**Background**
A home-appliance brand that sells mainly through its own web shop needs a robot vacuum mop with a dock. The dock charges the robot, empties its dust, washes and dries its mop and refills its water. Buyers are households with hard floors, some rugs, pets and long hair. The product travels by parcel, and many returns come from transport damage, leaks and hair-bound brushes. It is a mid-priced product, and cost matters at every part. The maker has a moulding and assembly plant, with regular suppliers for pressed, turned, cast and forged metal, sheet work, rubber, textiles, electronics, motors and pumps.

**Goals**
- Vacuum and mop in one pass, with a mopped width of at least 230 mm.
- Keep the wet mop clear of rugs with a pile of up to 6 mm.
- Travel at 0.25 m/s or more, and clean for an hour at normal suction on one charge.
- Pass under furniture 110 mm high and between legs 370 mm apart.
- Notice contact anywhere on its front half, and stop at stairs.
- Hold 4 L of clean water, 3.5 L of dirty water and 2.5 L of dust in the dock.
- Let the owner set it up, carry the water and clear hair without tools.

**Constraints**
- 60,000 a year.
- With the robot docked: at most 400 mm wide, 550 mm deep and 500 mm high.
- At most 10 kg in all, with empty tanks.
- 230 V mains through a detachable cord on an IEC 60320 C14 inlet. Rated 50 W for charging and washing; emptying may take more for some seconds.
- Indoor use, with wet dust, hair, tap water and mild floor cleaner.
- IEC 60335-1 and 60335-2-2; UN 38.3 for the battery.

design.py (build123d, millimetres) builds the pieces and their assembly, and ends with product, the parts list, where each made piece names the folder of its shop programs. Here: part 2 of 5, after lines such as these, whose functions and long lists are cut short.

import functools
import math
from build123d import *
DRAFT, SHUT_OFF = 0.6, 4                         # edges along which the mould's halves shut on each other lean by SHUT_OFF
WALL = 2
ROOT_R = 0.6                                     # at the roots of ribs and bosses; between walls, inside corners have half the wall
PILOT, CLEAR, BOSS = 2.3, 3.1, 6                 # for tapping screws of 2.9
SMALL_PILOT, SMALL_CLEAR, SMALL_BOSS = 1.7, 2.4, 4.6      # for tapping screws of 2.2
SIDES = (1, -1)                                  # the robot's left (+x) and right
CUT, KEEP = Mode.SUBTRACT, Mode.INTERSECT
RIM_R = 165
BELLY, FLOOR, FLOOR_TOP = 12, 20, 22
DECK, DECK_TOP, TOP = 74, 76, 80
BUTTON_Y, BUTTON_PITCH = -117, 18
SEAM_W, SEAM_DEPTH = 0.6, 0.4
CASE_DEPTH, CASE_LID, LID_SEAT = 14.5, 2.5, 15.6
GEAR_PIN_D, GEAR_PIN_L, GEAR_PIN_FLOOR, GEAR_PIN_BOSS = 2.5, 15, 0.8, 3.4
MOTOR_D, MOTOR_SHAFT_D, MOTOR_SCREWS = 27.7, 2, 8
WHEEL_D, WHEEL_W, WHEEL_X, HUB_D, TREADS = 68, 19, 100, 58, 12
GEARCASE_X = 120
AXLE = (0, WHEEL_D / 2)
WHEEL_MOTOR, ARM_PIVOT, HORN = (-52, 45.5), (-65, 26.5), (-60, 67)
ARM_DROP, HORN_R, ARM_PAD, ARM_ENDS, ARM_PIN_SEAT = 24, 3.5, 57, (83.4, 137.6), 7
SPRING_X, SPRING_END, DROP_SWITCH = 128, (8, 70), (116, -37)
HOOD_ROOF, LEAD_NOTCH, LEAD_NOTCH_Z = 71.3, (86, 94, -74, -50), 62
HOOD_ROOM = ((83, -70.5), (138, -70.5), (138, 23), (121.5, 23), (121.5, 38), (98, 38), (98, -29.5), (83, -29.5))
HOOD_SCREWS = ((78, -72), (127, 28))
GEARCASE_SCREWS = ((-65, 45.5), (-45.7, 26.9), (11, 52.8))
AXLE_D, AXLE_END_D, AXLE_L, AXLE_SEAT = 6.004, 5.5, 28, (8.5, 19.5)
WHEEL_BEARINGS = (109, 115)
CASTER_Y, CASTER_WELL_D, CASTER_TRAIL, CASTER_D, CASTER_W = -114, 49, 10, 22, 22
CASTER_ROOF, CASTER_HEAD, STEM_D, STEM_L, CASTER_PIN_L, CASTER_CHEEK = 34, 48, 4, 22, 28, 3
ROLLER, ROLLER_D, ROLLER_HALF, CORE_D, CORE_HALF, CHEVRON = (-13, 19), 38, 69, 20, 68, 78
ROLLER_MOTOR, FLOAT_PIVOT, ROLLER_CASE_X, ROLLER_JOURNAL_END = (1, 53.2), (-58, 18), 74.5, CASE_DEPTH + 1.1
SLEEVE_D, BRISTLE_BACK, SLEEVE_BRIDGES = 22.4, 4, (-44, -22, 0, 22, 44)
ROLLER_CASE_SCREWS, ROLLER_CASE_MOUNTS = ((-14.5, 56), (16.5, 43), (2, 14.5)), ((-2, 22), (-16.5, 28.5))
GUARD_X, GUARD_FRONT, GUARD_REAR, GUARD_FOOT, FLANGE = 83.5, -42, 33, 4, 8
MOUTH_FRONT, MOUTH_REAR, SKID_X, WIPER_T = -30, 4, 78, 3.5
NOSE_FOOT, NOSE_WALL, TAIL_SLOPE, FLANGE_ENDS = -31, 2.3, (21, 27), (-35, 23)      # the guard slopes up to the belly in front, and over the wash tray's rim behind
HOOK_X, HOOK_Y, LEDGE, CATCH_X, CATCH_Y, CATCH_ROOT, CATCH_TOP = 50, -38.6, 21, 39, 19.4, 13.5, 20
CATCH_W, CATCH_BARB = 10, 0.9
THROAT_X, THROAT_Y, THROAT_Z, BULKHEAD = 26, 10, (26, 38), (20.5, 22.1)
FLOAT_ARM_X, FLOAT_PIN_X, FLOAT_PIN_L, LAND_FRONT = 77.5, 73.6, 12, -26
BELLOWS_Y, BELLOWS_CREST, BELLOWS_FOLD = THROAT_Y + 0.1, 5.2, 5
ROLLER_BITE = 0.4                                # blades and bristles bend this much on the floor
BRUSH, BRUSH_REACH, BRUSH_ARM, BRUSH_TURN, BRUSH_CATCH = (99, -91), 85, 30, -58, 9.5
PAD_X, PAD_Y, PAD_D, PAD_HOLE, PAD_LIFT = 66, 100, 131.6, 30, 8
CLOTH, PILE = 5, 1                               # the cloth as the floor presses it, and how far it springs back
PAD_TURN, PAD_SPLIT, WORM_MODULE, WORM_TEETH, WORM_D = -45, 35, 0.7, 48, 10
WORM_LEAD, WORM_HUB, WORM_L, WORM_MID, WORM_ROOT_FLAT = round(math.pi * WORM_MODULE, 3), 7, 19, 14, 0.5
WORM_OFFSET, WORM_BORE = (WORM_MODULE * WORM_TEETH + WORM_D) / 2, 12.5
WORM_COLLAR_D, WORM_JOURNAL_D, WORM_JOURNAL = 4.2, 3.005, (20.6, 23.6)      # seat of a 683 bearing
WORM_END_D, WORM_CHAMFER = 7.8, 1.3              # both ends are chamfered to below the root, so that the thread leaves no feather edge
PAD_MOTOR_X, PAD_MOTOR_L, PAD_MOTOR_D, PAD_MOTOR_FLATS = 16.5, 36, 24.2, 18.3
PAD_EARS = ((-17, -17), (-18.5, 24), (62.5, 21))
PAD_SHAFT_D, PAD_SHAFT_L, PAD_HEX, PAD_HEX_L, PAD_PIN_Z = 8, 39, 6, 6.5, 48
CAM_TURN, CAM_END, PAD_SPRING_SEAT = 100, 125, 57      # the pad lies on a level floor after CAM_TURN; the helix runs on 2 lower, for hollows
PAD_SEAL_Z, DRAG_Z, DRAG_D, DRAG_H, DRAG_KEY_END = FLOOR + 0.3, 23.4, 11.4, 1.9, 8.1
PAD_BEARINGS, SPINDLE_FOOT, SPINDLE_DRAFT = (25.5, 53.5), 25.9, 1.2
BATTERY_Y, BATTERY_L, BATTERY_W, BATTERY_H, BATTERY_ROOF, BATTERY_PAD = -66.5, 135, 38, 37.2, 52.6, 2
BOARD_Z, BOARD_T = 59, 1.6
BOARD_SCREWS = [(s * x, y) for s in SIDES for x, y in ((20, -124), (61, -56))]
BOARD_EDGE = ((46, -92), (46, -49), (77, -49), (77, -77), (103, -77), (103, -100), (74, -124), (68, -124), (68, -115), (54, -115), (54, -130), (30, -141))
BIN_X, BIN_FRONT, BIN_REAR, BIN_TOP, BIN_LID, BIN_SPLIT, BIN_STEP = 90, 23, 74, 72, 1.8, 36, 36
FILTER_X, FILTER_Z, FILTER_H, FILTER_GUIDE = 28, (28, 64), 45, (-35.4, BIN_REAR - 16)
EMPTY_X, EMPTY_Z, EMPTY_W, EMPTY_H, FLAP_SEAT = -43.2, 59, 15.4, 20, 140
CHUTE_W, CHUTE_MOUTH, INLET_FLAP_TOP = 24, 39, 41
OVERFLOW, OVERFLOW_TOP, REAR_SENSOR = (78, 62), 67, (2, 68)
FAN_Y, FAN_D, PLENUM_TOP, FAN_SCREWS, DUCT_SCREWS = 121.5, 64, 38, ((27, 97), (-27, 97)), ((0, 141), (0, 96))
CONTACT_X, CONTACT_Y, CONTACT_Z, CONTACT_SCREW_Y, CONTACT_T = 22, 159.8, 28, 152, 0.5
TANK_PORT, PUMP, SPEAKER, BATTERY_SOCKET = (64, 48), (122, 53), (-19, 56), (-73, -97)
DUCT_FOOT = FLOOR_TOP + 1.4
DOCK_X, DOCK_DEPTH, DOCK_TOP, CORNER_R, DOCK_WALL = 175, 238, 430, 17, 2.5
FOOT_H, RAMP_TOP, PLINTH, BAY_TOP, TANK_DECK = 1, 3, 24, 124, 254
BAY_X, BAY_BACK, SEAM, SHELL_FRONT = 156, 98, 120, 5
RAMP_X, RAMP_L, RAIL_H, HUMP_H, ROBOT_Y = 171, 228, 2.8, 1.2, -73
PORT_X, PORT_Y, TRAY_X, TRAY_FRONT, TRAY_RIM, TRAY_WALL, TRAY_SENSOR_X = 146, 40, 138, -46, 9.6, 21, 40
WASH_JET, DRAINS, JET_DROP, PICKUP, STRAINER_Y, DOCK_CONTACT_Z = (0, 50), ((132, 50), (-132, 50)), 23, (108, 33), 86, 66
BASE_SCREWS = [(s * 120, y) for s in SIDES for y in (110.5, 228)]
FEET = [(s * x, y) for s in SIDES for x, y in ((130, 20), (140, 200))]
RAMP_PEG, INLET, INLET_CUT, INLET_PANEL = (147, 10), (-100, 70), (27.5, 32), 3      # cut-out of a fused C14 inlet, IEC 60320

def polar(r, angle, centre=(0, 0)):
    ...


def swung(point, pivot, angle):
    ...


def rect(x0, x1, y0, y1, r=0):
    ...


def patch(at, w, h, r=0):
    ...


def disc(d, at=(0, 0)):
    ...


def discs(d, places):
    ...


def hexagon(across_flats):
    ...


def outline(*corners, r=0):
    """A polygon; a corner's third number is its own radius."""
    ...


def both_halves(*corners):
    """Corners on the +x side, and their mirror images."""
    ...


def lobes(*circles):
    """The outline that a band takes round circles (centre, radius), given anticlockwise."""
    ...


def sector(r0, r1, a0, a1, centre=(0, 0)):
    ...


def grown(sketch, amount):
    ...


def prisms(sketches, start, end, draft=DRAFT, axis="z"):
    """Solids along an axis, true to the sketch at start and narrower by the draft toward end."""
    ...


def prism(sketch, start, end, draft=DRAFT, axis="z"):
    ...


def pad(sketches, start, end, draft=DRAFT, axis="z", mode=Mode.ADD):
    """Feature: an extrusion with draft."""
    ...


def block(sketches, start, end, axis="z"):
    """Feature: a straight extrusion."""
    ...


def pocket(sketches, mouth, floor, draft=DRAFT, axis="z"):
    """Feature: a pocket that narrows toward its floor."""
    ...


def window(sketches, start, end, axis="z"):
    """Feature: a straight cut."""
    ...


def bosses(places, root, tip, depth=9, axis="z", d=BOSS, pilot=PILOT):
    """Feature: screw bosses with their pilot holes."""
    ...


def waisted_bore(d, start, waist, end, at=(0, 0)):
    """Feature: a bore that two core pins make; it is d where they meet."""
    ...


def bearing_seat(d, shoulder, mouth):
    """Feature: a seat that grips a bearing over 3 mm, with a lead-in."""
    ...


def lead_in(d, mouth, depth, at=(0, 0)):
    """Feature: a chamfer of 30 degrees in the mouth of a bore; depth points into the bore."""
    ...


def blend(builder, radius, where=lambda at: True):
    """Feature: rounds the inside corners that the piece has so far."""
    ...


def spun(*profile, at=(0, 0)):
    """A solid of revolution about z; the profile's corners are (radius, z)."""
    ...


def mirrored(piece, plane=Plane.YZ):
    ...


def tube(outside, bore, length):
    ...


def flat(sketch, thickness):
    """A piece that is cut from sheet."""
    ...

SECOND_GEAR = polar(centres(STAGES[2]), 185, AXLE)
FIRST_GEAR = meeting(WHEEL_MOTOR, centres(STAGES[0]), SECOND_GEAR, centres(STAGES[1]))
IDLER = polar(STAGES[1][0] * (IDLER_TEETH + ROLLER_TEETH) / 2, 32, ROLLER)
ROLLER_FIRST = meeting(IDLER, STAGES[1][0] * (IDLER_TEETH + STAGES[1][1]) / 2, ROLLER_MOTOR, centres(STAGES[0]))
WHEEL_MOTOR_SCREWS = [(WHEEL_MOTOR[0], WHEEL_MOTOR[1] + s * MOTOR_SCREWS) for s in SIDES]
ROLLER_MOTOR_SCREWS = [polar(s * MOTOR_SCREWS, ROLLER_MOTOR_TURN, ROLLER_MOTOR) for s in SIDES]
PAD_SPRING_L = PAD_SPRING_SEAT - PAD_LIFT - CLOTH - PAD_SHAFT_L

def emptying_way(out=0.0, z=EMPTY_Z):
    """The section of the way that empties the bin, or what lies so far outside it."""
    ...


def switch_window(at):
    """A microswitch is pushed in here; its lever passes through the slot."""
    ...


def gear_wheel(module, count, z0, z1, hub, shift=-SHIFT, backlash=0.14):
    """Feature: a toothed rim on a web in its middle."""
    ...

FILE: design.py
def gear_case(builder, plan, room, motor, motor_screws, pins, screws):
    """Feature: the tub of a spur gearbox, with its motor face and screw bosses. Blind holes here and in the lid shut the pins in."""
    pad(plan, 0, CASE_DEPTH, 0.9)
    pocket(room, CASE_DEPTH, WALL, 0.9)
    blend(builder, 0.8, lambda at: abs(at.Z - WALL) < 0.1)
    bosses(screws, 0, CASE_DEPTH, 7, d=SMALL_BOSS, pilot=SMALL_PILOT)
    window([disc(10.1, motor)] + discs(2.7, motor_screws), 0, WALL)
    block(discs(4.8, pins), WALL, GEAR_PIN_BOSS)
    window(discs(GEAR_PIN_D - 0.02, pins), GEAR_PIN_FLOOR, GEAR_PIN_BOSS)


def gear_lid(plan, pins, screws):
    """Feature: the lid of a spur gearbox."""
    block(plan + discs(SMALL_BOSS + 2, screws), CASE_DEPTH, CASE_DEPTH + CASE_LID)
    window(discs(4.5, screws), LID_SEAT, CASE_DEPTH + CASE_LID)
    window(discs(GEAR_PIN_D + 0.05, pins), CASE_DEPTH, GEAR_PIN_FLOOR + GEAR_PIN_L + 0.2)
    window(discs(SMALL_CLEAR, screws), CASE_DEPTH, CASE_DEPTH + CASE_LID)


# ================================================================ drive wheels
def gearcase_plan(inset=0.0):
    return lobes((WHEEL_MOTOR, 15.5 - inset), (SECOND_GEAR, 18.7 - inset), (AXLE, 20.8 - inset), (FIRST_GEAR, 15.1 - inset))


@functools.cache
def make_left_gearcase():
    """The wheel's swing arm. z points outboard."""
    with BuildPart() as p:
        gear_case(p, gearcase_plan() + rect(-6, 6, ARM_PAD - 3.4, ARM_PAD), gearcase_plan(1.8), WHEEL_MOTOR, WHEEL_MOTOR_SCREWS, (FIRST_GEAR, SECOND_GEAR), GEARCASE_SCREWS)
        # pivot sleeve on a web, and the horn: the spring pulls its outer peg, and the inner one works the drop switch
        block((lobes((ARM_PIVOT, 4.2), (WHEEL_MOTOR, 14)) + lobes((HORN, HORN_R), (WHEEL_MOTOR, 10))) - gearcase_plan(1), 0, 3)
        pad(disc(3.2, HORN), 3, SPRING_X + 3 - GEARCASE_X)
        pad(disc(3.2, HORN), 0, DROP_SWITCH[0] - 2 - GEARCASE_X)
        ends = [x - GEARCASE_X for x in ARM_ENDS]
        for root, end in zip((0, 3), ends):
            pad(disc(8.2, ARM_PIVOT), root, end)
            window(disc(3.96, ARM_PIVOT), end - math.copysign(ARM_PIN_SEAT, end), end)
        waisted_bore(2.7, ends[0], 0, ends[1], ARM_PIVOT)
        # two seats for 686 bearings, with a shoulder between them
        inner, outer = (x - GEARCASE_X for x in WHEEL_BEARINGS)
        pad(disc(17.4, AXLE), 0, inner)
        blend(p, ROOT_R, lambda at: at.Z < 0.1 and math.dist((at.X, at.Y), AXLE) < 10)
        window(disc(12.97, AXLE), inner, inner + 5)
        window(disc(11.4, AXLE), inner, 0)
        window(disc(12.97, AXLE), outer, 0)
        window(disc(13.4, AXLE), 0, WALL)
        lead_in(12.97, inner, 0.5, AXLE)
        lead_in(12.97, 0, -0.35, AXLE)
    return p.part


def make_right_gearcase():
    return mirrored(make_left_gearcase(), Plane.XY)


@functools.cache
def make_left_gear_lid():
    with BuildPart() as p:
        gear_lid(gearcase_plan(0.1), (FIRST_GEAR, SECOND_GEAR), GEARCASE_SCREWS)
    return p.part


def make_right_gear_lid():
    return mirrored(make_left_gear_lid(), Plane.XY)


def pin_slot():
    """Where the arm's pin lies in the hood, as (y, z). It widens toward its mouth."""
    r, depth = 4.15 / 2, 6
    return lobes((ARM_PIVOT, r), ((ARM_PIVOT[0], ARM_PIVOT[1] - depth), r + depth * math.sin(math.radians(SHUT_OFF))))


@functools.cache
def make_left_hood():
    room = outline(*HOOD_ROOM, r=2.5)
    stop = swung(HORN, ARM_PIVOT, -ARM_DROP)
    with BuildPart() as p:
        pad(grown(room, 1.9), FLOOR_TOP, HOOD_ROOF + WALL)
        pad([lobes((HOOD_SCREWS[0], 1.2), ((83, -69), 1.2)), patch((HOOD_SCREWS[1][0], 25), 2, 3)], FLOOR_TOP, 31)
        bosses(HOOD_SCREWS, FLOOR_TOP, 32, 10.5)
        pad(rect(88, 90, -79.5, -71), FLOOR_TOP, BOARD_Z)      # props the main board's wing
        pocket(room, FLOOR_TOP, HOOD_ROOF)
        blend(p, WALL / 2, lambda at: at.Z > HOOD_ROOF - 0.1)
        blend(p, ROOT_R, lambda at: abs(at.X - 89) < 1.5 and at.Y < -71 and 35 < at.Z < 45)
        # stops of the arm: up, and dropped
        pad(rect(132.6, 134.4, -8, 8), HOOD_ROOF, ARM_PAD)
        pad([rect(133, 139, y - 0.75, y + 0.75) for y in (-6, 6)], HOOD_ROOF, ARM_PAD + 1)
        pad(rect(GEARCASE_X + 0.2, GEARCASE_X + 3, stop[0] + HORN_R - 0.1, stop[0] + HORN_R + 10), HOOD_ROOF, stop[1] - 0.6)
        # slot and eye of the spring, seat of the drop switch, way of the motor's lead
        window([rect(SPRING_X - 3.4, SPRING_X + 3.4, HORN[0] - 4, SPRING_END[0] + 0.4), disc(2.5, (SPRING_X, SPRING_END[0] + 4)), switch_window(DROP_SWITCH)], HOOD_ROOF, HOOD_ROOF + WALL)
        pocket(rect(*LEAD_NOTCH), LEAD_NOTCH_Z, HOOD_ROOF + WALL, -SHUT_OFF)
        window(pin_slot(), 80.5, 141, "x")
    return p.part


def make_right_hood():
    return mirrored(make_left_hood())


def make_wheel_axle():
    r, end, (a, b) = AXLE_D / 2, AXLE_END_D / 2, AXLE_SEAT
    with BuildPart() as p:
        add(spun((0, 0), (end - 0.4, 0), (end, 0.4), (end, a), (r, a), (r, b), (end, b), (end, AXLE_L - 0.4), (end - 0.4, AXLE_L), (0, AXLE_L)))
    return p.part


def keyed_rim(inset=0.0):
    """The hub's rim with the six keys that drive the tyre."""
    return disc(HUB_D - 2 * inset) + [Rot(0, 0, a) * rect(HUB_D / 2 - 2, HUB_D / 2 + 1 - inset, inset - 1.4, 1.4 - inset) for a in range(0, 360, 60)]


def make_wheel_hub():
    with BuildPart() as p:
        pad(keyed_rim(), 0, WHEEL_W, 0.7)
        pocket(disc(HUB_D - 3.8), WHEEL_W, WALL, 0.7)
        pad([Rot(0, 0, a) * rect(3.5, HUB_D / 2 - 1, -0.7, 0.7) for a in range(0, 360, 60)] + [disc(10)], WALL, 7.5)
        blend(p, ROOT_R, lambda at: WALL - 0.1 < at.Z < 7 and math.hypot(at.X, at.Y) < HUB_D / 2 - 1)
        block(disc(8), 7.5, WHEEL_BEARINGS[0] - WHEEL_X)
        waisted_bore(AXLE_END_D - 0.09, 0, 4.5, WHEEL_W)
    return p.part


def make_tyre():
    r, step = WHEEL_D / 2, 360 / TREADS
    with BuildPart() as p:
        add(spun((0, 0), (r - 0.3, 0, 1), (r, WHEEL_W / 2), (r - 0.3, WHEEL_W, 1), (0, WHEEL_W)))
        pocket(keyed_rim(0.35), 0, WHEEL_W, 0.7)      # stretched over the hub
        for side, start in ((0, 0), (WHEEL_W, step / 2)):
            pocket([sector(r - 2, r + 1, start + k * step + 2, start + k * step + 13) for k in range(TREADS)], side, WHEEL_W / 2, 1)
    return p.part


def arm_spring_ends(side):
    return (side * SPRING_X, HORN[0] + 1.6, HORN[1]), (side * SPRING_X, *SPRING_END)


def make_arm_spring():
    return tube(6, 4.4, math.dist(*arm_spring_ends(1)))


# ================================================================ caster
def make_caster_fork():
    top, foot, roof = 27, 7, CASTER_D + 1.2
    slot = patch((0, CASTER_TRAIL), CASTER_W + 1, CASTER_D + 1.6, 4)
    with BuildPart() as p:
        add(spun((0, foot), (13, foot, 5), (23.8, top - 2), (23.9, top), (0, top)))
        skin, hollow = p.part, spun((0, foot + WALL), (12, foot + WALL, 3), (21.6, top - 2), (21.7, top), (0, top))
        add(hollow, mode=CUT)
        # the roller's housing: drawn downward outside the bowl, upward inside it
        housing = patch((0, CASTER_TRAIL), CASTER_W + 1 + 2 * CASTER_CHEEK, CASTER_D + 6, 7) & disc(2 * 23.7)
        add([prism(housing, roof + WALL, foot, 0.8) - skin, prism(housing, foot, roof + WALL, 0.8) & hollow])
        pad(disc(8.9), foot + WALL, CASTER_ROOF - 0.2)
        pocket(slot & disc(2 * 21.9), foot, roof, 0.8)
        window(disc(STEM_D - 0.06), roof + WALL, CASTER_ROOF)
        window(disc(2.95, (CASTER_TRAIL, CASTER_D / 2)), -20, 20, "x")
    return p.part


def make_caster_roller():
    r, half = CASTER_D / 2, CASTER_W / 2
    with BuildPart() as p:
        with BuildSketch(Plane.XZ):
            with BuildLine():
                ThreePointArc((r - 2, -half), (r, 0), (r - 2, half))
                Polyline((r - 2, half), (1.72, half), (1.58, 0), (1.72, -half), (r - 2, -half))
            make_face()
        revolve(axis=Axis.Z)
        for s in SIDES:
            pocket(disc(15.4) - disc(6.6), s * half, s * 1, 1)
    return p.part


def make_caster_stem():
    r = STEM_D / 2
    with BuildPart() as p:
        add(spun((0, -STEM_L), (r - 0.4, -STEM_L), (r, -STEM_L + 0.4), (r, 0), (3.5, 0), (3.5, 1.5), (0, 1.5)))
    return p.part


# ================================================================ roller
def roller_case_plan(inset=0.0):
    return lobes((ROLLER, 11.7 - inset), (IDLER, 15 - inset), (ROLLER_MOTOR, 14.5 - inset), (ROLLER_FIRST, 15 - inset))


def make_roller_gearcase():
    with BuildPart() as p:
        gear_case(p, roller_case_plan(), roller_case_plan(1.8), ROLLER_MOTOR, ROLLER_MOTOR_SCREWS, (ROLLER_FIRST,), ROLLER_CASE_SCREWS)
        pad(disc(5.6, IDLER), WALL, 9)
        pad(disc(15.4, ROLLER), WALL, 6)
        window(disc(GEAR_PIN_D - 0.02, IDLER), GEAR_PIN_FLOOR, 9)
        window(disc(11.92, ROLLER), 1, 9)      # seat of the bush, on a shoulder
        window(disc(10.6, ROLLER), 0, 1)
        lead_in(11.92, 6, -0.5, ROLLER)
        window(discs(SMALL_CLEAR, ROLLER_CASE_MOUNTS), 0, WALL)
    return p.part


def make_roller_gear_lid():
    with BuildPart() as p:
        gear_lid(roller_case_plan(0.1), (ROLLER_FIRST, IDLER), ROLLER_CASE_SCREWS)
        window(disc(4.05, ROLLER), CASE_DEPTH, CASE_DEPTH + 1.6)
    return p.part


def barrel(r, foot, rear=None):
    """The roller chamber's section, as (y, z): round above the axis, drafted below; with rear, drawn out to the throat."""
    y, z = ROLLER
    lean = (z - foot) * 0.02
    section = (disc(2 * r, ROLLER) & rect(y - r, y + r, z, z + r)) + outline((y - r - lean, foot), (y + r + lean, foot), (y + r, z), (y - r, z))
    return section + outline((y, foot), (rear + 0.4, foot), (rear, z + r, 2), (y, z + r)) if rear else section


def nose_at(z, up=0.0):
    """The point (y, z) on the slope of the guard's nose, or on one that lies so far above it."""
    return NOSE_FOOT + (z - up - GUARD_FOOT) * (GUARD_FRONT - NOSE_FOOT) / (BELLY - GUARD_FOOT), z


def housing_underside():
    """What lies under the roller housing's front and arms, as (y, z)."""
    y, z = FLOAT_PIVOT
    foot = nose_at(FLANGE, NOSE_WALL + 0.05)
    return outline((foot[0], 0), foot, nose_at(z - 3, NOSE_WALL + 0.05), (y - 2, z - 3), (y - 3.5, z - 1.5), (y - 6, z - 1.5), (y - 6, 0))


def throat():
    return rect(-THROAT_X, THROAT_X, *THROAT_Z, 3)


def hook_ledges():
    return [rect(s * HOOK_X - 7.5, s * HOOK_X + 7.5, GUARD_FRONT + 0.5, FLANGE_ENDS[0] + 1) for s in SIDES]

def make_roller_housing():
    r, top = ROLLER_D / 2 + 1, FLANGE + WALL
    ends = lambda x0, x1, start: prism(rect(x0, x1, -60, 60), start, 45)
    long = lambda section: prism(section, -90, 90, 0, "x")
    with BuildPart() as p:
        block(rect(-GUARD_X + 0.5, GUARD_X - 0.5, *FLANGE_ENDS, 2) - rect(ROLLER_CASE_X - 0.1, 90, -26, 8), FLANGE, top)
        add(long(barrel(r + WALL, FLANGE)) & ends(-75.2, 74, FLANGE))
        add(long(barrel(r + WALL, FLANGE, THROAT_Y)) & ends(-THROAT_X - 4.5, THROAT_X + 4.5, FLANGE))
        blend(p, 0.8, lambda at: abs(at.Z - top) < 0.1 and at.Y > ROLLER[0] + r)
        block(barrel(r + 1, top) & rect(LAND_FRONT, 20, 0, 50), 72, ROLLER_CASE_X, "x")      # land for the gearcase
        pad(rect(-83, -74, ROLLER[0] - 7, ROLLER[0] + 7, 1), top, ROLLER[1] + 7)    # pocket of the idle bush
        # arms to the pivot
        for s in SIDES:
            out, front = s * (FLOAT_ARM_X + 1.6), FLOAT_PIVOT[0] - 3.5
            arm = rect(s * (FLOAT_ARM_X - 1.6), out, front, -28) + rect(s * (FLOAT_PIN_X - 1.1), out, front, front + 7)
            pad(arm, FLANGE, FLOAT_PIVOT[1] + 3)
            window(disc(2.96, FLOAT_PIVOT), s * FLOAT_PIN_X, s * 90, "x")
        add([wall & prism(rect(-90, 90, FLANGE_ENDS[0] - 0.5, 0), LEDGE - WALL, FLANGE) for wall in prisms(hook_ledges(), LEDGE - WALL, FLANGE, -SHUT_OFF)])      # walls under the ledges
        window(housing_underside(), -90, 90, "x")
        scoop = (long(barrel(r, FLANGE, THROAT_Y - WALL)) & ends(-THROAT_X - 2.5, THROAT_X + 2.5, FLANGE)).solid()
        add(long(barrel(r, FLANGE)) & ends(-73.3, 70.1, FLANGE), mode=CUT)
        add(scoop.fillet(WALL / 2, [e for e in scoop.edges() if abs((e @ 0.5).X) > THROAT_X and (e @ 0.5).Z > FLANGE + 1]), mode=CUT)
        blend(p, WALL / 2, lambda at: 69 < abs(at.X) < 73.5 and math.dist((at.Y, max(at.Z, ROLLER[1])), ROLLER) < r + 0.5)
        pocket(rect(-81.3, -72, ROLLER[0] - 5.25, ROLLER[0] + 5.25), FLANGE, ROLLER[1] + 5.05)
        window(throat(), THROAT_Y - 3, THROAT_Y + 1, "y")
        window([disc(10.6, ROLLER)] + discs(SMALL_PILOT, ROLLER_CASE_MOUNTS), 69, 75, "x")
        # ledges for the guard's front hooks, and slots for its two catches
        block(hook_ledges(), LEDGE - WALL, LEDGE)
        window([rect(s * HOOK_X - 5.5, s * HOOK_X + 5.5, HOOK_Y - 0.2, HOOK_Y + 2.8) for s in SIDES], LEDGE - WALL, LEDGE)
        window([rect(s * CATCH_X - 5.5, s * CATCH_X + 5.5, CATCH_ROOT - 0.4, CATCH_Y + 0.2) for s in SIDES], FLANGE, top)
    return p.part


def guard_top():
    """The upper face of the guard's plate, from front to rear, as (y, z)."""
    plate = GUARD_FOOT + WALL
    return [(GUARD_FRONT, BELLY + NOSE_WALL), nose_at(plate, NOSE_WALL), (TAIL_SLOPE[0] - 0.6, plate), (TAIL_SLOPE[1] - 0.6, FLANGE + WALL), (GUARD_REAR, FLANGE + WALL)]


def catch_hollow():
    """The room inside a catch's U, as (y, z)."""
    return outline((CATCH_ROOT + 1.3, GUARD_FOOT - 1), (CATCH_Y - 1.3, GUARD_FOOT - 1), (CATCH_Y - 1.45, CATCH_TOP - 1.3, 1), (CATCH_ROOT + 1.45, CATCH_TOP - 1.3, 1))


def make_roller_guard():
    """A finger in each window presses a catch forward with 3 N; as the rear swings down, the front hooks come off their ledges."""
    plate, barb = GUARD_FOOT + WALL, FLANGE + WALL + 0.1
    underside = [(GUARD_REAR, FLANGE), (TAIL_SLOPE[1], FLANGE), (TAIL_SLOPE[0], GUARD_FOOT), (NOSE_FOOT, GUARD_FOOT), (GUARD_FRONT, BELLY)]
    skid = outline((ROLLER[0] - 12, GUARD_FOOT), (ROLLER[0] - 3, 0, 6), (ROLLER[0] + 6, 0, 6), (ROLLER[0] + 15, GUARD_FOOT))
    catch = outline((CATCH_ROOT, GUARD_FOOT + 0.3), (CATCH_ROOT, plate), (CATCH_ROOT + 0.15, CATCH_TOP, 2), (CATCH_Y - 0.15, CATCH_TOP, 2), (CATCH_Y - 0.05, barb + 3),
                    (CATCH_Y + CATCH_BARB, barb + 0.6), (CATCH_Y + CATCH_BARB, barb), (CATCH_Y, barb), (CATCH_Y - 0.1, GUARD_FOOT + 0.3)) - catch_hollow()
    with BuildPart() as p:
        block(outline(*guard_top(), *underside), -GUARD_X, GUARD_X, "x")
        pad(rect(-GUARD_X, GUARD_X, GUARD_FRONT - 1, GUARD_REAR + 1, 4), BELLY + NOSE_WALL + 1, 0, mode=KEEP)
        # rims and a rib that lie on the housing; two skids, on which the housing rides the floor
        block([rect(s * (GUARD_X - 2.3), s * (GUARD_X - 0.5), NOSE_FOOT - 3, FLANGE_ENDS[1] + 1) - rect(70, 90, -26, 8) for s in SIDES] + [rect(-73, 70, MOUTH_REAR + 4, MOUTH_REAR + 5.5)], plate - 0.1, FLANGE)
        add([prism(skid, s * SKID_X - 2, s * SKID_X + 2, 0, "x") & prism(patch((s * SKID_X, ROLLER[0]), 2.4, 40), GUARD_FOOT, -1, 2) for s in SIDES])
        window([rect(-ROLLER_HALF, ROLLER_HALF, MOUTH_FRONT, MOUTH_REAR, 2)] + [rect(s * HOOK_X - 5.3, s * HOOK_X + 5.3, HOOK_Y - 1.6, HOOK_Y) for s in SIDES]
               + [rect(s * CATCH_X - 9, s * CATCH_X + 9, CATCH_Y, CATCH_Y + 10.5) + rect(s * CATCH_X - 6.2, s * CATCH_X + 6.2, CATCH_ROOT + 1.3, CATCH_Y + 1) for s in SIDES], GUARD_FOOT, LEDGE)
        # seams of the two end panels, and two small recesses behind the wiper
        pocket([rect(s * (ROLLER_HALF + 2), s * (ROLLER_HALF + 2 + SEAM_W), NOSE_FOOT - 2, TAIL_SLOPE[0] + 2) for s in SIDES]
               + [patch((s * (CATCH_X + 3), MOUTH_REAR + 7), 7, 4, 0.8) for s in SIDES], GUARD_FOOT, GUARD_FOOT + SEAM_DEPTH, 5)
        # saddle under the idle bush, and a post behind it
        pad(patch((-75.3, ROLLER[0]), 2.4, 9), plate, ROLLER[1] - 5.05)
        pad(patch((-78.4, ROLLER[0]), 2.2, 9), plate, ROLLER[1] + 2)
        for s in SIDES:
            pad(rect(s * HOOK_X - 5, s * HOOK_X + 5, HOOK_Y, HOOK_Y + 1.8), BELLY - 2, LEDGE + 3.1)
            block(outline((HOOK_Y + 0.5, LEDGE + 0.1), (HOOK_Y - 0.8, LEDGE + 0.1), (HOOK_Y - 0.8, LEDGE + 0.7), (HOOK_Y + 0.5, LEDGE + 3.1)), s * HOOK_X - 4.5, s * HOOK_X + 4.5, "x")
            add([prism(catch, s * CATCH_X - 6, s * CATCH_X + 6, 0, "x") & prism(patch((s * CATCH_X, CATCH_Y), CATCH_W, 20), plate, end, draft)
                 for end, draft in ((0, DRAFT), (CATCH_TOP + 1, SHUT_OFF))])
    return p.part


def make_wiper():
    return flat(rect(-ROLLER_HALF, ROLLER_HALF, 0, 4), WIPER_T)


def make_roller_core():
    with BuildPart() as p:
        block(disc(CORE_D), -CORE_HALF, CORE_HALF)
        for s in SIDES:
            pocket(disc(CORE_D - 3.6), s * CORE_HALF, s * 1, 0.5)
        blend(p, WALL / 2)
    return p.part


def chevron(thickness, reach, half, turn):
    """A rib that winds back from the roller's middle to both ends."""
    section = (Rot(0, 0, turn) * rect(CORE_D / 2 - 1, reach, -thickness / 2, thickness / 2)).face()
    return [Solid.extrude_linear_with_rotation(section, (0, 0, 0), (0, 0, s * half), s * CHEVRON * half / ROLLER_HALF) for s in SIDES]


def sleeve_bridges(extra=0.0):
    return [prism(disc(SLEEVE_D + extra), z - 2 - extra, z + 2 + extra, 0) for z in SLEEVE_BRIDGES]


def make_roller_blades():
    """The blades stand on a closed sleeve round the core. The backs of the bristle rows lie in its slots, and key it."""
    with BuildPart() as p:
        block(disc(SLEEVE_D), 0.5 - CORE_HALF, CORE_HALF - 0.5)
        for turn in (0, 120, 240):
            add([slot.cut(*sleeve_bridges(0.1)) for slot in chevron(BRISTLE_BACK + 0.1, SLEEVE_D / 2 + 1, CORE_HALF - 2.9, turn + 60)], mode=CUT)
            add(chevron(1.8, ROLLER_D / 2 + ROLLER_BITE, CORE_HALF - 1, turn))
        window(disc(CORE_D), -ROLLER_HALF, ROLLER_HALF)
    return p.part


def make_bristle_row():
    with BuildPart() as p:
        add(chevron(1.5, ROLLER_D / 2 + ROLLER_BITE, CORE_HALF - 3, 0))
        add(chevron(BRISTLE_BACK, SLEEVE_D / 2 + 1.2, CORE_HALF - 3, 0))
        add(sleeve_bridges(0.2), mode=CUT)
        window(disc(CORE_D), -ROLLER_HALF, ROLLER_HALF)
    return p.part


def roller_plug():
    """Feature: the plug that is welded into an end of the roller's core."""
    block(disc(CORE_D), 0, ROLLER_HALF - CORE_HALF)
    pad(disc(CORE_D - 3.54), 0, -8, 0.5)
    pocket(disc(CORE_D - 7), -8, -1)


def make_drive_plug():
    with BuildPart() as p:
        roller_plug()
        pad(hexagon(6.1), 1, 5.8)
        pocket(disc(2.6), -1, 4)
    return p.part


def make_idle_plug():
    with BuildPart() as p:
        roller_plug()
        block(disc(3.95), 1, 7.5)
    return p.part


def make_idle_bush():
    """A square block, a corner on x. Its cut corners stand clear of the housing's pocket, and one takes the gate."""
    with BuildPart() as p:
        pad((Rot(0, 0, 45) * patch((0, 0), 10, 10)) & patch((0, 0), 11.6, 11.6), 7.5, 0, 0.5)
        window(disc(4.1), 0, 7.5)
    return p.part


def make_duct_bellows():
    """From the roller's throat to the container: a thin fold that follows the housing's float, a collar, and a lip. z points to the rear."""
    ring = lambda out: patch((0, 0), 2 * (THROAT_X + out), THROAT_Z[1] - THROAT_Z[0] + 2 * out, 3 + out)
    neck, back = (y - BELLOWS_Y for y in BULKHEAD)
    lean = math.degrees(math.atan2(BELLOWS_FOLD, BELLOWS_CREST - 1.2))
    with BuildPart() as p:
        block(ring(2.6), 0, 1.2)
        block(ring(3), neck - 1.2, neck)
        block(ring(1.6), neck, back)
        pad(ring(3.8), back + 1.2, back, lean)
        block(ring(3.8), back + 1.2, back + 1.7)
        for end in (1.2, neck - 1.2):
            pad(ring(BELLOWS_FOLD + 1.4), BELLOWS_CREST, end, lean)
        window(ring(0), 0, back + 1.7)
        pocket(ring(2.75), back + 1.7, back - 0.5, lean)
        for end in (1.2, neck - 1.2):
            pocket(ring(BELLOWS_FOLD), BELLOWS_CREST, end, lean)
    return p.part


# ================================================================ side brush
def make_side_brush_hub():
    with BuildPart() as p:
        add(spun((0, 6), (8, 6, 1.5), (11, 9), (10.9, 16.5), (9, 16.5), (8.8, 10), (7, 8), (0, 8)))
        block([Rot(0, 0, a) * rect(9.5, BRUSH_ARM, -2.6, 2.6) for a in (0, 120, 240)], 9, 11.5)
        pad(disc(10.4), 8, 16.5)
        pocket(patch((0, 0), 5.1, 5.1), BRUSH_CATCH, 16.5, -0.5)
        pocket(patch((0, 0), 6.6, 5.6), 6, BRUSH_CATCH)      # the shaft's barbs spring out here
    return p.part


def make_brush_tuft():
    with BuildPart() as p:
        block(outline((20, 9), (BRUSH_ARM, 9), (48, 3.2), (BRUSH_REACH, 1), (BRUSH_REACH, 0), (47, 1.6), (BRUSH_ARM - 1, 6.6), (20, 6.6)), -2.1, 2.1, "y")
    return p.part


# ================================================================ pad drives
def pad_plan(inset=0.0):
    return disc(2 * (20.3 - inset)) + rect(-14 + inset, 58.5 - inset, 7.2 + inset, 36.4 - inset, 4 - inset)


def drag_key(play=0.0, end_room=0.0):
    """The drag ring's key, or its keyway, which leaves room for the gate's scar on the key's end."""
    return rect(DRAG_D / 2 - 1, DRAG_KEY_END + end_room, -1.2 - play, 1.2 + play)


def pad_half(builder, end):
    """Feature: one half of a pad's gearbox, from the joint face to its end wall, with the motor's cradle and the seat of the worm's bearing."""
    way = math.copysign(1, end - PAD_SPLIT)
    floor, can = end - way * WALL, PAD_SPLIT + way * PAD_MOTOR_FLATS / 2
    block(pad_plan() + [lobes((ear, 4), (inner, 4)) for ear, inner in zip(PAD_EARS, ((-8, -8), (-8, 24), (50, 21)))], PAD_SPLIT, PAD_SPLIT + way * WALL)
    pad(pad_plan(), PAD_SPLIT + way * WALL, end, 0.9)
    pocket(pad_plan(1.9), PAD_SPLIT, floor, 0.9)
    blend(builder, WALL / 2, lambda at: abs(at.Z - floor) < 0.1)
    pad([rect(x, x + 1.6, 8.5, 35) for x in (PAD_MOTOR_X + 5, PAD_MOTOR_X + 27)], floor, can)
    pad([rect(PAD_MOTOR_X - 1.8, PAD_MOTOR_X - 0.05, 12, 35), rect(PAD_MOTOR_X + PAD_MOTOR_L + 0.05, PAD_MOTOR_X + PAD_MOTOR_L + 1.8, 8.5, 35)], floor, PAD_SPLIT)
    seat = WORM_MID - WORM_JOURNAL[0]      # a 683 bearing takes the worm's thrust and side load off the motor
    pad([rect(x, x + 1.8, WORM_OFFSET - 4.7, 35) for x in (seat - 4, seat - 0.8)], floor, PAD_SPLIT)
    blend(builder, 0.4, lambda at: abs(at.Z - floor) < 0.1 and at.X > seat - 2.5)
    window(disc(6.3, (WORM_OFFSET, PAD_SPLIT)), PAD_MOTOR_X - 2, PAD_MOTOR_X + PAD_MOTOR_L + 2, "x")
    window(disc(6.98, (WORM_OFFSET, PAD_SPLIT)), seat - 3, seat, "x")
    window(disc(5.8, (WORM_OFFSET, PAD_SPLIT)), seat - 4.5, seat + 2, "x")
    window(discs(CLEAR, PAD_EARS), PAD_SPLIT - WALL, PAD_SPLIT + WALL)


@functools.cache
def make_left_pad_case():
    seat = PAD_BEARINGS[0]
    with BuildPart() as p:
        pad_half(p, FLOOR_TOP)
        block(disc(18), PAD_SEAL_Z - 1, FLOOR_TOP)
        pad(disc(25), FLOOR_TOP + WALL, seat + 5, 1)
        blend(p, WALL / 2, lambda at: abs(at.Z - FLOOR_TOP - WALL) < 0.1 and math.hypot(at.X, at.Y) < 13)
        bearing_seat(21, seat, seat + 5)                     # 6801 bearing
        pocket(disc(18.4), seat, seat - 0.4, 5)
        window(disc(13.75), PAD_SEAL_Z, seat)                # lip seal 8 x 14 x 3, with the drag ring over it
        window(drag_key(0.15, 0.65), DRAG_Z - 0.1, seat)
        pocket(disc(11.8), PAD_SEAL_Z, PAD_SEAL_Z - 1, 5)
    return p.part


def make_right_pad_case():
    return mirrored(make_left_pad_case())


@functools.cache
def make_left_pad_lid():
    seat, roof = PAD_BEARINGS[1], 47
    with BuildPart() as p:
        pad_half(p, roof)
        pad(disc(25.8), roof, seat + 7.6, 1)
        blend(p, WALL / 2, lambda at: at.Z > roof - 0.1)
        pocket(disc(21.7), roof - WALL, seat, 1)
        bearing_seat(21, seat + 5, seat)                     # 6801 bearing
        pocket(disc(18.4), seat + 5, seat + 5.8, 5)
        blend(p, ROOT_R, lambda at: at.Z > seat + 5.5)
        window(patch((PAD_MOTOR_X + PAD_MOTOR_L - 4, WORM_OFFSET), 5, 8, 2), roof - WALL, roof)      # for the motor's lead
        window([patch((PAD_MOTOR_X + x, WORM_OFFSET), 3.5, 20, 1.5) for x in (10.5, 16.5, 22.5)], roof - WALL, roof)      # the motor's vents
    return p.part


def make_right_pad_lid():
    return mirrored(make_left_pad_lid())


def cam_ramp(rise, top, spare):
    """The room over each of the two helical faces that the cross pin runs on, rise above the pin's path."""
    lead, start, sweep = PAD_LIFT * 360 / CAM_TURN, -CAM_END - spare, CAM_END + 2 * spare
    z = PAD_PIN_Z + rise + lead * start / 360
    rails = [Edge.make_helix(lead, lead * sweep / 360, r, (0, 0, z)) for r in (3.5, 7.6)]
    room = Solid.extrude(Face.make_surface_from_curves(*rails), (0, 0, 20)) & prism(disc(30), 30, top, 0)
    return [room.moved(Rot(0, 0, start + k)) for k in (0, 180)]


@functools.cache
def make_left_worm_wheel():
    """Wheel and spindle in one. Backward, its two helices lift the cross pin; forward, their upright ends drive it, and it floats up and down them."""
    seat, bore = PAD_BEARINGS[0], PAD_SHAFT_D + 0.15
    with BuildPart() as p:
        gear_wheel(WORM_MODULE, WORM_TEETH, PAD_SPLIT - 2.5, PAD_SPLIT + 2.5, 13, 0, 0.15)
        block(disc(12.02), seat + 2, seat + 5)
        pad(disc(12.02), seat + 2, SPINDLE_FOOT, 4)
        pad(disc(14.4), PAD_SPLIT - 1, seat + 5, 4)
        pad(disc(14.26), PAD_SPLIT + 1, PAD_PIN_Z + 3.5, SPINDLE_DRAFT)
        waisted_bore(bore, seat, PAD_SPLIT, PAD_PIN_Z + 4)
        add(cam_ramp(-1.52, PAD_PIN_Z + 4, 14), mode=CUT)
    return p.part


def make_right_worm_wheel():
    return mirrored(make_left_worm_wheel())


@functools.cache
def make_left_cam_cap():
    """Pressed over the spindle: the upper journal, and the seat of the pad's spring."""
    seat, roof = PAD_BEARINGS[1], PAD_PIN_Z + 3.5
    with BuildPart() as p:
        pad(disc(17.4), PAD_SPLIT + 2.5, seat - 0.5)
        block(disc(14.2), seat - 0.5, seat)
        block(disc(12.02), seat, seat + 5)
        pocket(disc(14.14), PAD_SPLIT + 2.5, roof, SPINDLE_DRAFT)
        pocket(disc(PAD_SHAFT_D + 0.3), roof, PAD_SPRING_SEAT)
        window(disc(3), PAD_SPRING_SEAT, seat + 5)
    return p.part


def make_right_cam_cap():
    return mirrored(make_left_cam_cap())


def make_pad_spring():
    return tube(6.7, 5.9, PAD_SPRING_L)


def make_drag_ring():
    """A split collar, keyed in the case, that a wire ring squeezes on the shaft. It drags with 35 mN m; lifting a wet pad against its spring takes 20."""
    with BuildPart() as p:
        block(disc(DRAG_D) + drag_key(), 0, DRAG_H)
        window(disc(PAD_SHAFT_D - 0.04) + rect(-DRAG_D, 0, -0.6, 0.6), 0, DRAG_H)
        lead_in(PAD_SHAFT_D - 0.04, DRAG_H, -0.4)
    return p.part


def make_worm():
    tip, root = WORM_D / 2 + WORM_MODULE, WORM_D / 2 - 1.25 * WORM_MODULE
    half = lambda r: WORM_ROOT_FLAT / 2 + (r - root) * math.tan(math.radians(20))
    start = WORM_MID - 5 * WORM_LEAD
    collar, journal, (a, b) = WORM_COLLAR_D / 2, WORM_JOURNAL_D / 2, WORM_JOURNAL
    gap = Plane.XZ * outline((root, start - half(root)), (tip + 0.1, start - half(tip + 0.1)), (tip + 0.1, start + half(tip + 0.1)), (root, start + half(root))).face()
    turn = Solid.sweep(gap, Wire([Edge.make_helix(WORM_LEAD, WORM_LEAD, root, (0, 0, start))]), is_frenet=True)
    with BuildPart() as p:
        add(spun((0, 0), (3, 0), (3, WORM_HUB), (WORM_END_D / 2, WORM_HUB), (tip, WORM_HUB + WORM_CHAMFER), (tip, WORM_L - WORM_CHAMFER), (WORM_END_D / 2, WORM_L),
                 (collar, WORM_L), (collar, a), (journal, a), (journal, b), (0, b)).moved(Rot(0, 0, 90)))
        for k in range(1, 8):
            add(turn.moved(Pos(0, 0, k * WORM_LEAD)), mode=CUT)
        add(spun((0, 0), (MOTOR_SHAFT_D / 2, 0), (MOTOR_SHAFT_D / 2, WORM_BORE), (0, WORM_BORE + 0.6)), mode=CUT)
    return p.part


def make_pad_shaft():
    with BuildPart() as p:
        block(hexagon(PAD_HEX), 0, PAD_HEX_L)
        block(disc(PAD_SHAFT_D), PAD_HEX_L, PAD_SHAFT_L)
        window(disc(1.98, (0, PAD_PIN_Z - PAD_LIFT - CLOTH)), -5, 5, "x")
    return p.part


def make_pad_disc():
    plate = PAD_LIFT + CLOTH
    with BuildPart() as p:
        block(disc(PAD_D - 6), plate, plate + WALL)
        pad(disc(PAD_HOLE - 0.6), plate, plate - 4.3)
        pocket(disc(PAD_HOLE - 4.4), plate + WALL, plate - 2.7)
        pad(disc(11), plate - 2.7, plate + PAD_HEX_L)
        # ribs, and the ring that collects the water and lets it through to the cloth
        block([disc(66) - disc(63), disc(52) - disc(49)] + [Rot(0, 0, a) * rect(14, PAD_D / 2 - 5, -0.7, 0.7) for a in range(0, 360, 60)], plate + WALL, plate + 3.6)
        window(discs(3, [polar(28.7, a + 30) for a in range(0, 360, 60)]), plate, plate + WALL)
        pocket(hexagon(PAD_HEX + 0.25), plate + PAD_HEX_L, plate)
        window(disc(5.05), plate - 3, plate)
    return p.part


def make_pad_cloth():
    return flat(disc(PAD_D) - disc(PAD_HOLE), CLOTH + PILE)


# ================================================================ dust and water container, air path
def container_plan(inset=0.0):
    return rect(-BIN_X + inset, BIN_X - inset, BIN_FRONT + inset, BIN_REAR - inset, 5 - inset)


def container_inlet():
    return rect(-THROAT_X + 1, THROAT_X - 1, THROAT_Z[0] + 1, THROAT_Z[1] - 1, 2)


def container_outlets(extra=0.0):
    return [rect(-FILTER_X, FILTER_X, *FILTER_Z, 3), emptying_way(extra)]


def make_container():
    with BuildPart() as p:
        pad(container_plan(), BIN_TOP, FLOOR_TOP)
        skin = p.part
        pocket(container_plan(1.8) & rect(-BIN_X, BIN_SPLIT - 0.5, 0, 99), BIN_TOP, FLOOR_TOP + WALL)
        pocket(container_plan(1.8) & rect(BIN_SPLIT + 0.7, BIN_X, 0, 99), BIN_TOP, BIN_STEP + WALL)
        pocket(container_plan(2.1) & rect(BIN_SPLIT + 0.9, BIN_X, 0, 99), FLOOR_TOP, BIN_STEP)
        blend(p, 0.8)
        # guides of the filter, seat of the water valve
        x, y = FILTER_GUIDE
        add([skin & rib for rib in prisms([rect(x, x + 2.6, y, BIN_REAR - 0.5), rect(x, x + 6.4, y, y + 2.6), rect(31, BIN_SPLIT + 0.4, y, y + 2.6)], FLOOR_TOP + 1, BIN_TOP - 1.2)])
        blend(p, ROOT_R, lambda at: at.Z > BIN_STEP + 5 and x - 1 < at.X < BIN_SPLIT and y - 1 < at.Y < BIN_REAR - 1 and abs(at.Z - (FLOOR_TOP + BIN_TOP) / 2) < 2)
        window(disc(8, TANK_PORT), BIN_STEP, BIN_STEP + WALL)
        # a standpipe vents the water side, and lets what the dock fills in too much run down into the wash tray
        pad(disc(6.8, OVERFLOW), BIN_STEP + WALL, OVERFLOW_TOP)
        pad(disc(6.2, OVERFLOW), BIN_STEP, FLOOR_TOP + 3)
        waisted_bore(3, OVERFLOW_TOP, BIN_STEP + 1, FLOOR_TOP + 3, OVERFLOW)
        window([rect(44, 54, BIN_REAR - 4, BIN_REAR + 1), rect(BIN_X - 4, BIN_X + 1, 44, 52)], FLOOR_TOP, 30)      # the hoses pass under its skirt
        window(container_inlet(), BIN_FRONT - 1, BIN_FRONT + 3, "y")
        window(container_outlets(), BIN_REAR - 3, BIN_REAR + 1, "y")
    return p.part


def filter_hatch():
    return rect(FILTER_GUIDE[0] + 2.1, BIN_SPLIT - 1, BIN_REAR - 22, BIN_REAR - 2, 1.5)


def make_container_lid():
    """Welded on. Finger and thumb lift the container by its two wells."""
    top, wells = BIN_TOP + BIN_LID, [patch((s * 14, BIN_FRONT + 15), 22, 20, 4) for s in SIDES]
    with BuildPart() as p:
        block(container_plan(), BIN_TOP, top)
        rim = rect(BIN_SPLIT + 0.75, BIN_X - 1.85, BIN_FRONT + 1.85, BIN_REAR - 1.85, 3.15)
        pad(rim - grown(rim, -1.3), BIN_TOP, BIN_TOP - 3)
        pad([grown(well, 1.6) for well in wells], BIN_TOP, BIN_TOP - 15, 1)
        pocket(wells, top, BIN_TOP - 13.4, 1)
        blend(p, 0.8, lambda at: at.X < BIN_SPLIT or BIN_SPLIT + 1.5 < at.X < BIN_X - 2.5 and BIN_FRONT + 2.5 < at.Y < BIN_REAR - 2.5)
        # a chute in front of the emptying port, open below: the dock sucks from the bin's floor
        x, y = FILTER_GUIDE
        pad(rect(x - CHUTE_W - 1.9, x + 1.6, y - 1.9, BIN_REAR - 1.9) - rect(x - CHUTE_W, 0, y, BIN_REAR), BIN_TOP, CHUTE_MOUTH)
        blend(p, ROOT_R, lambda at: at.X < x and at.Y < BIN_REAR - 4)
        window(filter_hatch(), BIN_TOP, top)
    return p.part


def make_hatch_plug():
    """A soft stopper with a pull tab; suction draws it tighter."""
    seat = BIN_TOP + BIN_LID
    with BuildPart() as p:
        block(grown(filter_hatch(), 1.6) + rect(-20, -8, BIN_REAR - 31, BIN_REAR - 20, 2), seat, seat + WALL)
        pad(grown(filter_hatch(), 0.25) - rect(FILTER_GUIDE[0] + 3.6, BIN_SPLIT - 2.5, BIN_REAR - 20.5, BIN_REAR - 3.5, 0.5), seat, BIN_TOP - 1, 1)
        pad(rect(-32, BIN_SPLIT - 2, BIN_REAR - 13.4, BIN_REAR - 11.6), seat, FLOOR_TOP + WALL + FILTER_H + 0.2, 1)      # holds mesh and filter down
    return p.part


def make_inlet_flap():
    """Hangs inside the bin's inlet: the air lifts it, and it keeps the dirt in."""
    return flat(rect(-THROAT_X - 1, THROAT_X + 1, 0, INLET_FLAP_TOP - THROAT_Z[0] + 0.7, 2), 0.5)


def make_emptying_flap():
    """Hangs in the emptying duct's bell: the robot's fan draws it shut, the dock's blower open."""
    return flat(patch((0, 0), EMPTY_W + 3.6, EMPTY_H + 5.6, 4), 1)


def make_container_seal():
    return flat(rect(-54, 33, 24.5, 73, 2) - container_outlets(0.3), 3.5)


def make_fan_duct():
    front = BIN_REAR + 2
    with BuildPart() as p:
        pad([rect(-33, 33, front, front + 12.5, 1), rect(-55, -30, front, front + 2.6)], DUCT_FOOT, 73.4)
        pad(rect(-31, 31, front + 4, 146, 8), DUCT_FOOT, PLENUM_TOP)
        blend(p, WALL / 2)
        pocket(rect(-31, 31, front + 2, front + 10.5), DUCT_FOOT, 71.4)
        pocket(rect(-29, 29, front + 3, 144, 6), DUCT_FOOT, PLENUM_TOP - WALL)
        blend(p, WALL / 2)
        bosses(DUCT_SCREWS, PLENUM_TOP - WALL, FLOOR_TOP, 13)
        bosses(FAN_SCREWS, PLENUM_TOP, PLENUM_TOP + 8, 8.5)
        window(disc(28, (0, FAN_Y)), PLENUM_TOP - WALL, PLENUM_TOP)
        window([container_outlets()[0], emptying_way(1.57)], front - 1, front + 3, "y")
    return p.part


def make_duct_gasket():
    return flat(rect(-34, 34, BIN_REAR + 1.5, 147.5, 2) - rect(-27.5, 27.5, BIN_REAR + 5, 144.3, 8), 2)


def make_fan_seal():
    return flat(disc(44) - disc(28), 2)


def make_emptying_duct():
    """It widens toward the dock, and ends in a bell with the flap's seat."""
    front, at = BIN_REAR + 2.6, (EMPTY_X, EMPTY_Z)
    with BuildPart() as p:
        pad(emptying_way(1.5), front, FLAP_SEAT - 1.6, -0.5, "y")
        pad(patch(at, EMPTY_W + 8, EMPTY_H + 9.2, 5.5), FLAP_SEAT - 1.6, RIM_R, 0.5, "y")
        pocket(emptying_way(), front, FLAP_SEAT, -0.5, "y")
        pocket(patch(at, EMPTY_W + 4.6, EMPTY_H + 6, 4), FLAP_SEAT, RIM_R, -0.5, "y")
        pad(disc(2 * (RIM_R - 2.5)), FLOOR_TOP, DECK, 0, mode=KEEP)
    return p.part


def make_battery_pad():
    return flat(patch((0, 0), 24, 16, 2), BATTERY_PAD)


def board_plan():
    return outline(*both_halves(*BOARD_EDGE), r=1.5)


def make_main_board():
    return flat(board_plan() - discs(3.2, BOARD_SCREWS), BOARD_T)


def make_board_shield():
    top, seat = DECK - 1, BOARD_Z + BOARD_T
    plan = outline(*both_halves((43, -94), (43, -126), (30, -126), (30, -139)), r=2.5)
    with BuildPart() as p:
        pad(plan, top - 3, top, 2)
        pocket(grown(plan, -1.2), top - 3, top - 1.2, 2)
        pad(discs(9, BOARD_SCREWS[0::2]), top - 1.2, seat, 1)
        pocket(discs(6.6, BOARD_SCREWS[0::2]), top, seat + 1.4, 1)
        window(discs(CLEAR, BOARD_SCREWS[0::2]), seat, top)
        window(discs(8, [(s * BUTTON_PITCH / 2, BUTTON_Y) for s in SIDES]), top - 1.2, top)
    return p.part


def bent_strip(path, thickness, width):
    """Feature: strip along a path of (y, z)."""
    with BuildSketch() as s:
        with BuildLine():
            FilletPolyline(*path, radius=BEND_R + thickness / 2)
        trace(line_width=thickness)
    block(s.sketch, -width / 2, width / 2, "x")


ROBOT_CONTACT_PATH = ((-4, CONTACT_T / 2), (CONTACT_Y - CONTACT_SCREW_Y - CONTACT_T / 2, CONTACT_T / 2), (CONTACT_Y - CONTACT_SCREW_Y - CONTACT_T / 2, 10.5))
ROBOT_CONTACT_W, DOCK_CONTACT_W, DOCK_CONTACT_T, BEND_R = 10, 7, 0.4, 1.2
DOCK_CONTACT_REACH, DOCK_CONTACT_FREE = BAY_BACK - 2 - ROBOT_Y - CONTACT_Y + 0.3, 3.5      # free, its root is bent so many degrees further: the robot presses it back by 1.7
DOCK_CONTACT_PATH = ((-4, DOCK_CONTACT_T / 2), (5, DOCK_CONTACT_T / 2), (27.5, 4), (27.5, DOCK_CONTACT_REACH - DOCK_CONTACT_T / 2), (31.5, DOCK_CONTACT_REACH - DOCK_CONTACT_T / 2))


def make_robot_contact():
    with BuildPart() as p:
        bent_strip(ROBOT_CONTACT_PATH, CONTACT_T, ROBOT_CONTACT_W)
        window(disc(SMALL_CLEAR), 0, CONTACT_T)
    return p.part


def make_dock_contact():
    with BuildPart() as p:
        bent_strip(DOCK_CONTACT_PATH, DOCK_CONTACT_T, DOCK_CONTACT_W)
        window(disc(SMALL_CLEAR), 0, DOCK_CONTACT_T)
    return p.part

# ================================================================ dock
def make_dock_base():
    deck, plan = PLINTH - DOCK_WALL, rect(-DOCK_X, DOCK_X, 0, DOCK_DEPTH, CORNER_R)
    with BuildPart() as p:
        pad(plan, FOOT_H, PLINTH)
        skin = p.part
        pocket(grown(plan, -DOCK_WALL), FOOT_H, deck)
        # the bay's floor, cups for the rear feet, ribs
        add(skin & prism(rect(-BAY_X - DOCK_WALL, BAY_X + DOCK_WALL, -20, BAY_BACK + 6 + DOCK_WALL, 8), PLINTH, FOOT_H))
        pad(discs(22, FEET[1::2]), deck, FOOT_H, 2)
        blend(p, DOCK_WALL / 2)
        pad([rect(x - 0.9, x + 0.9, BAY_BACK + 7, DOCK_DEPTH - 1.5) for x in (-80, 0, 80)] + [rect(-DOCK_X + 1.5, DOCK_X - 1.5, 169, 170.8)], deck, FOOT_H + 3)
        blend(p, ROOT_R)
        pocket(rect(-BAY_X, BAY_X, -20, BAY_BACK + 6, 6), PLINTH, RAMP_TOP)
        pocket(discs(17.5, FEET[1::2]), PLINTH, RAMP_TOP, 2)
        blend(p, WALL / 2, lambda at: at.Z < FOOT_H + DOCK_WALL)
        block([patch((s * (TRAY_X + 1), 45), 2, 30) for s in SIDES], RAMP_TOP, RAMP_TOP + 3)      # the tray lies between these
        pad(discs(4.8, [(s * RAMP_PEG[0], RAMP_PEG[1]) for s in SIDES]), RAMP_TOP, RAMP_TOP + 4, 5)
        window(discs(CLEAR, BASE_SCREWS) + [disc(8, (TRAY_SENSOR_X, SEAM + 4))], deck, PLINTH)      # the large hole passes the tray sensor's lead
    return p.part


def make_ramp():
    plan = outline(*both_halves((RAMP_X, -RAMP_L, 28), (RAMP_X, -0.3, 0)))
    cheek = lambda down: prism(outline((-RAMP_L - 5, -9), (5, -9), (5, PLINTH - 0.5 - down), (-31, 20 - down, 10), (-46, 11.5 - down, 10), (-RAMP_L - 5, 2 - down)), -180, 180, 0, "x")
    with BuildPart() as p:
        pad(plan, 0, PLINTH)
        # a level floor between two rising cheeks
        add(cheek(0) + prism(plan, 0, RAMP_TOP, 0), mode=KEEP)
        pocket(rect(-RAMP_X + 11, RAMP_X - 11, -RAMP_L - 20, 20), RAMP_TOP, PLINTH + 1, -5)
        add([cheek(2.5) & room for room in prisms([rect(s * (RAMP_X - 8), s * (RAMP_X - 2.3), -170, -2.6) for s in SIDES], 0, PLINTH)], mode=CUT)
        window(outline((-RAMP_L - 1, 1), (-RAMP_L + 7, RAMP_TOP + 0.1), (-RAMP_L + 7, 6), (-RAMP_L - 1, 6)), -180, 180, "x")
        # treads of the wheel tracks
        block([patch((s * 122, y), 44, 2, 0.9) for s in SIDES for y in range(-213, -90, 12)], RAMP_TOP, RAMP_TOP + 0.7)
        # rails steer the tyres in, and two chocks square the robot up to nozzles and contacts
        rail, chock = WHEEL_X - 0.5, ROBOT_Y + math.sqrt((WHEEL_D / 2) ** 2 - (WHEEL_D / 2 - RAIL_H) ** 2)
        block([outline(*((s * x, y) for x, y in ((rail - 11, -150), (rail, -110), (rail, chock), (WHEEL_X + WHEEL_W, chock), (WHEEL_X + WHEEL_W, chock + 2.2),
                                                 (rail - 2.2, chock + 2.2), (rail - 2.2, -110), (rail - 13.2, -150)))) for s in SIDES], RAMP_TOP, RAMP_TOP + RAIL_H)
        # a hump in front of each tyre holds the robot home with 7 N, against the 4 N of contacts and dust nozzle
        hump = ROBOT_Y - math.sqrt((WHEEL_D / 2) ** 2 - (WHEEL_D / 2 - HUMP_H) ** 2)
        for s in SIDES:
            block(outline((hump - 5, RAMP_TOP), (hump - 1.5, RAMP_TOP + HUMP_H), (hump, RAMP_TOP + HUMP_H), (hump + 0.5, RAMP_TOP)), s * (WHEEL_X + 1), s * (WHEEL_X + WHEEL_W), "x")
        # tabs over the base's pegs
        pegs = [(s * RAMP_PEG[0], RAMP_PEG[1]) for s in SIDES]
        block([rect(x - 6, x + 6, -6, y + 6, 3) for x, y in pegs], RAMP_TOP, RAMP_TOP + 2.5)
        window([patch(peg, 6.4, 5, 2.4) for peg in pegs], RAMP_TOP, RAMP_TOP + 2.5)
    return p.part


def make_wash_tray():
    """The jet fills two gutters, 7 mL at a time; the pads turn at 60 rpm, dip into them and rub over studded ribs. The walls stand above the pads, but for the front one, which they pass over"""
    plan, floor, pads = rect(-TRAY_X, TRAY_X, TRAY_FRONT, BAY_BACK + 5.6, 8), RAMP_TOP + 1.8, RAMP_TOP + PAD_LIFT
    gutters = lambda r: lobes(((0, BAY_BACK - 4), r + 1.5), ((PAD_X - 16, ROBOT_Y + PAD_Y + 16), r)) + lobes(((0, BAY_BACK - 4), r + 1.5), ((16 - PAD_X, ROBOT_Y + PAD_Y + 16), r))
    with BuildPart() as p:
        pad(plan, TRAY_RIM, RAMP_TOP, 2)
        pocket(grown(plan, -1.8), TRAY_RIM, floor, 2)
        blend(p, 0.9)
        pad((plan - grown(plan, -1.8)) & rect(-DOCK_X, DOCK_X, ROBOT_Y + 42, SEAM), TRAY_RIM, TRAY_WALL, 1)
        pocket(disc(14, (PICKUP[0], STRAINER_Y)), floor, floor - 0.6, 30)      # sump: the pickup's mouth is level with the floor
        pad(gutters(4.5), floor, pads, 1)
        pocket(gutters(3.2), pads, floor, 1)
        arms = [Pos(s * PAD_X, ROBOT_Y + PAD_Y) * Rot(0, 0, a) for s in SIDES for a in (90, 210, 330)]
        pad([arm * rect(17, 60, -1.2, 1.2) for arm in arms], floor, pads - 1.5, 1)
        blend(p, 0.4, lambda at: abs(at.Z - floor) < 0.1)
        pocket(patch((0, BAY_BACK + 1.2), 1.6, 2.8), pads, floor, 1)           # the gutters drain here
        block([arm * disc(2, (r, 0)) for arm in arms for r in range(20, 60, 6)], pads - 1.5, pads)
    return p.part


def tower_room(plan, far):
    """The room inside a shell of the tower: its floor and roof lean for the core."""
    lean = abs(far - SEAM) * math.tan(math.radians(0.55))
    side = outline((SEAM, PLINTH + 2.3), (far, PLINTH + 2.3 + lean), (far, TANK_DECK - 2.3 - lean), (SEAM, TANK_DECK - 2.3))
    return prism(plan, PLINTH, TANK_DECK, 0) & prism(side, -DOCK_X, DOCK_X, 0, "x")


def front_shell_plan(inset=0.0):
    x = DOCK_X - 0.2 - inset
    return outline(*both_halves((x - 4.7, SHELL_FRONT + inset, 16 - inset), (x - 4.2, 44 + inset / 8, 6 * inset), (x - 0.65, 60 + inset / 8, 6 * inset), (x, SEAM, 0)))


def base_screw_lugs(screws, far):
    """Feature: lugs on a shell's floor that take the base's screws."""
    y = screws[0][1]
    pad([rect(x - 2.85, x + 2.85, PLINTH + 1, PLINTH + 10, 1) for x, _ in screws], far, y + math.copysign(4, y - far), axis="y")
    pocket(discs(PILOT + 0.05, screws), PLINTH, PLINTH + 8.5, 0.5)


def sprue_dimple(y):
    """Feature: room in the deck for the scar of a tank's sprue."""
    pocket(disc(12, (0, y)), TANK_DECK, TANK_DECK - 0.7, 45)
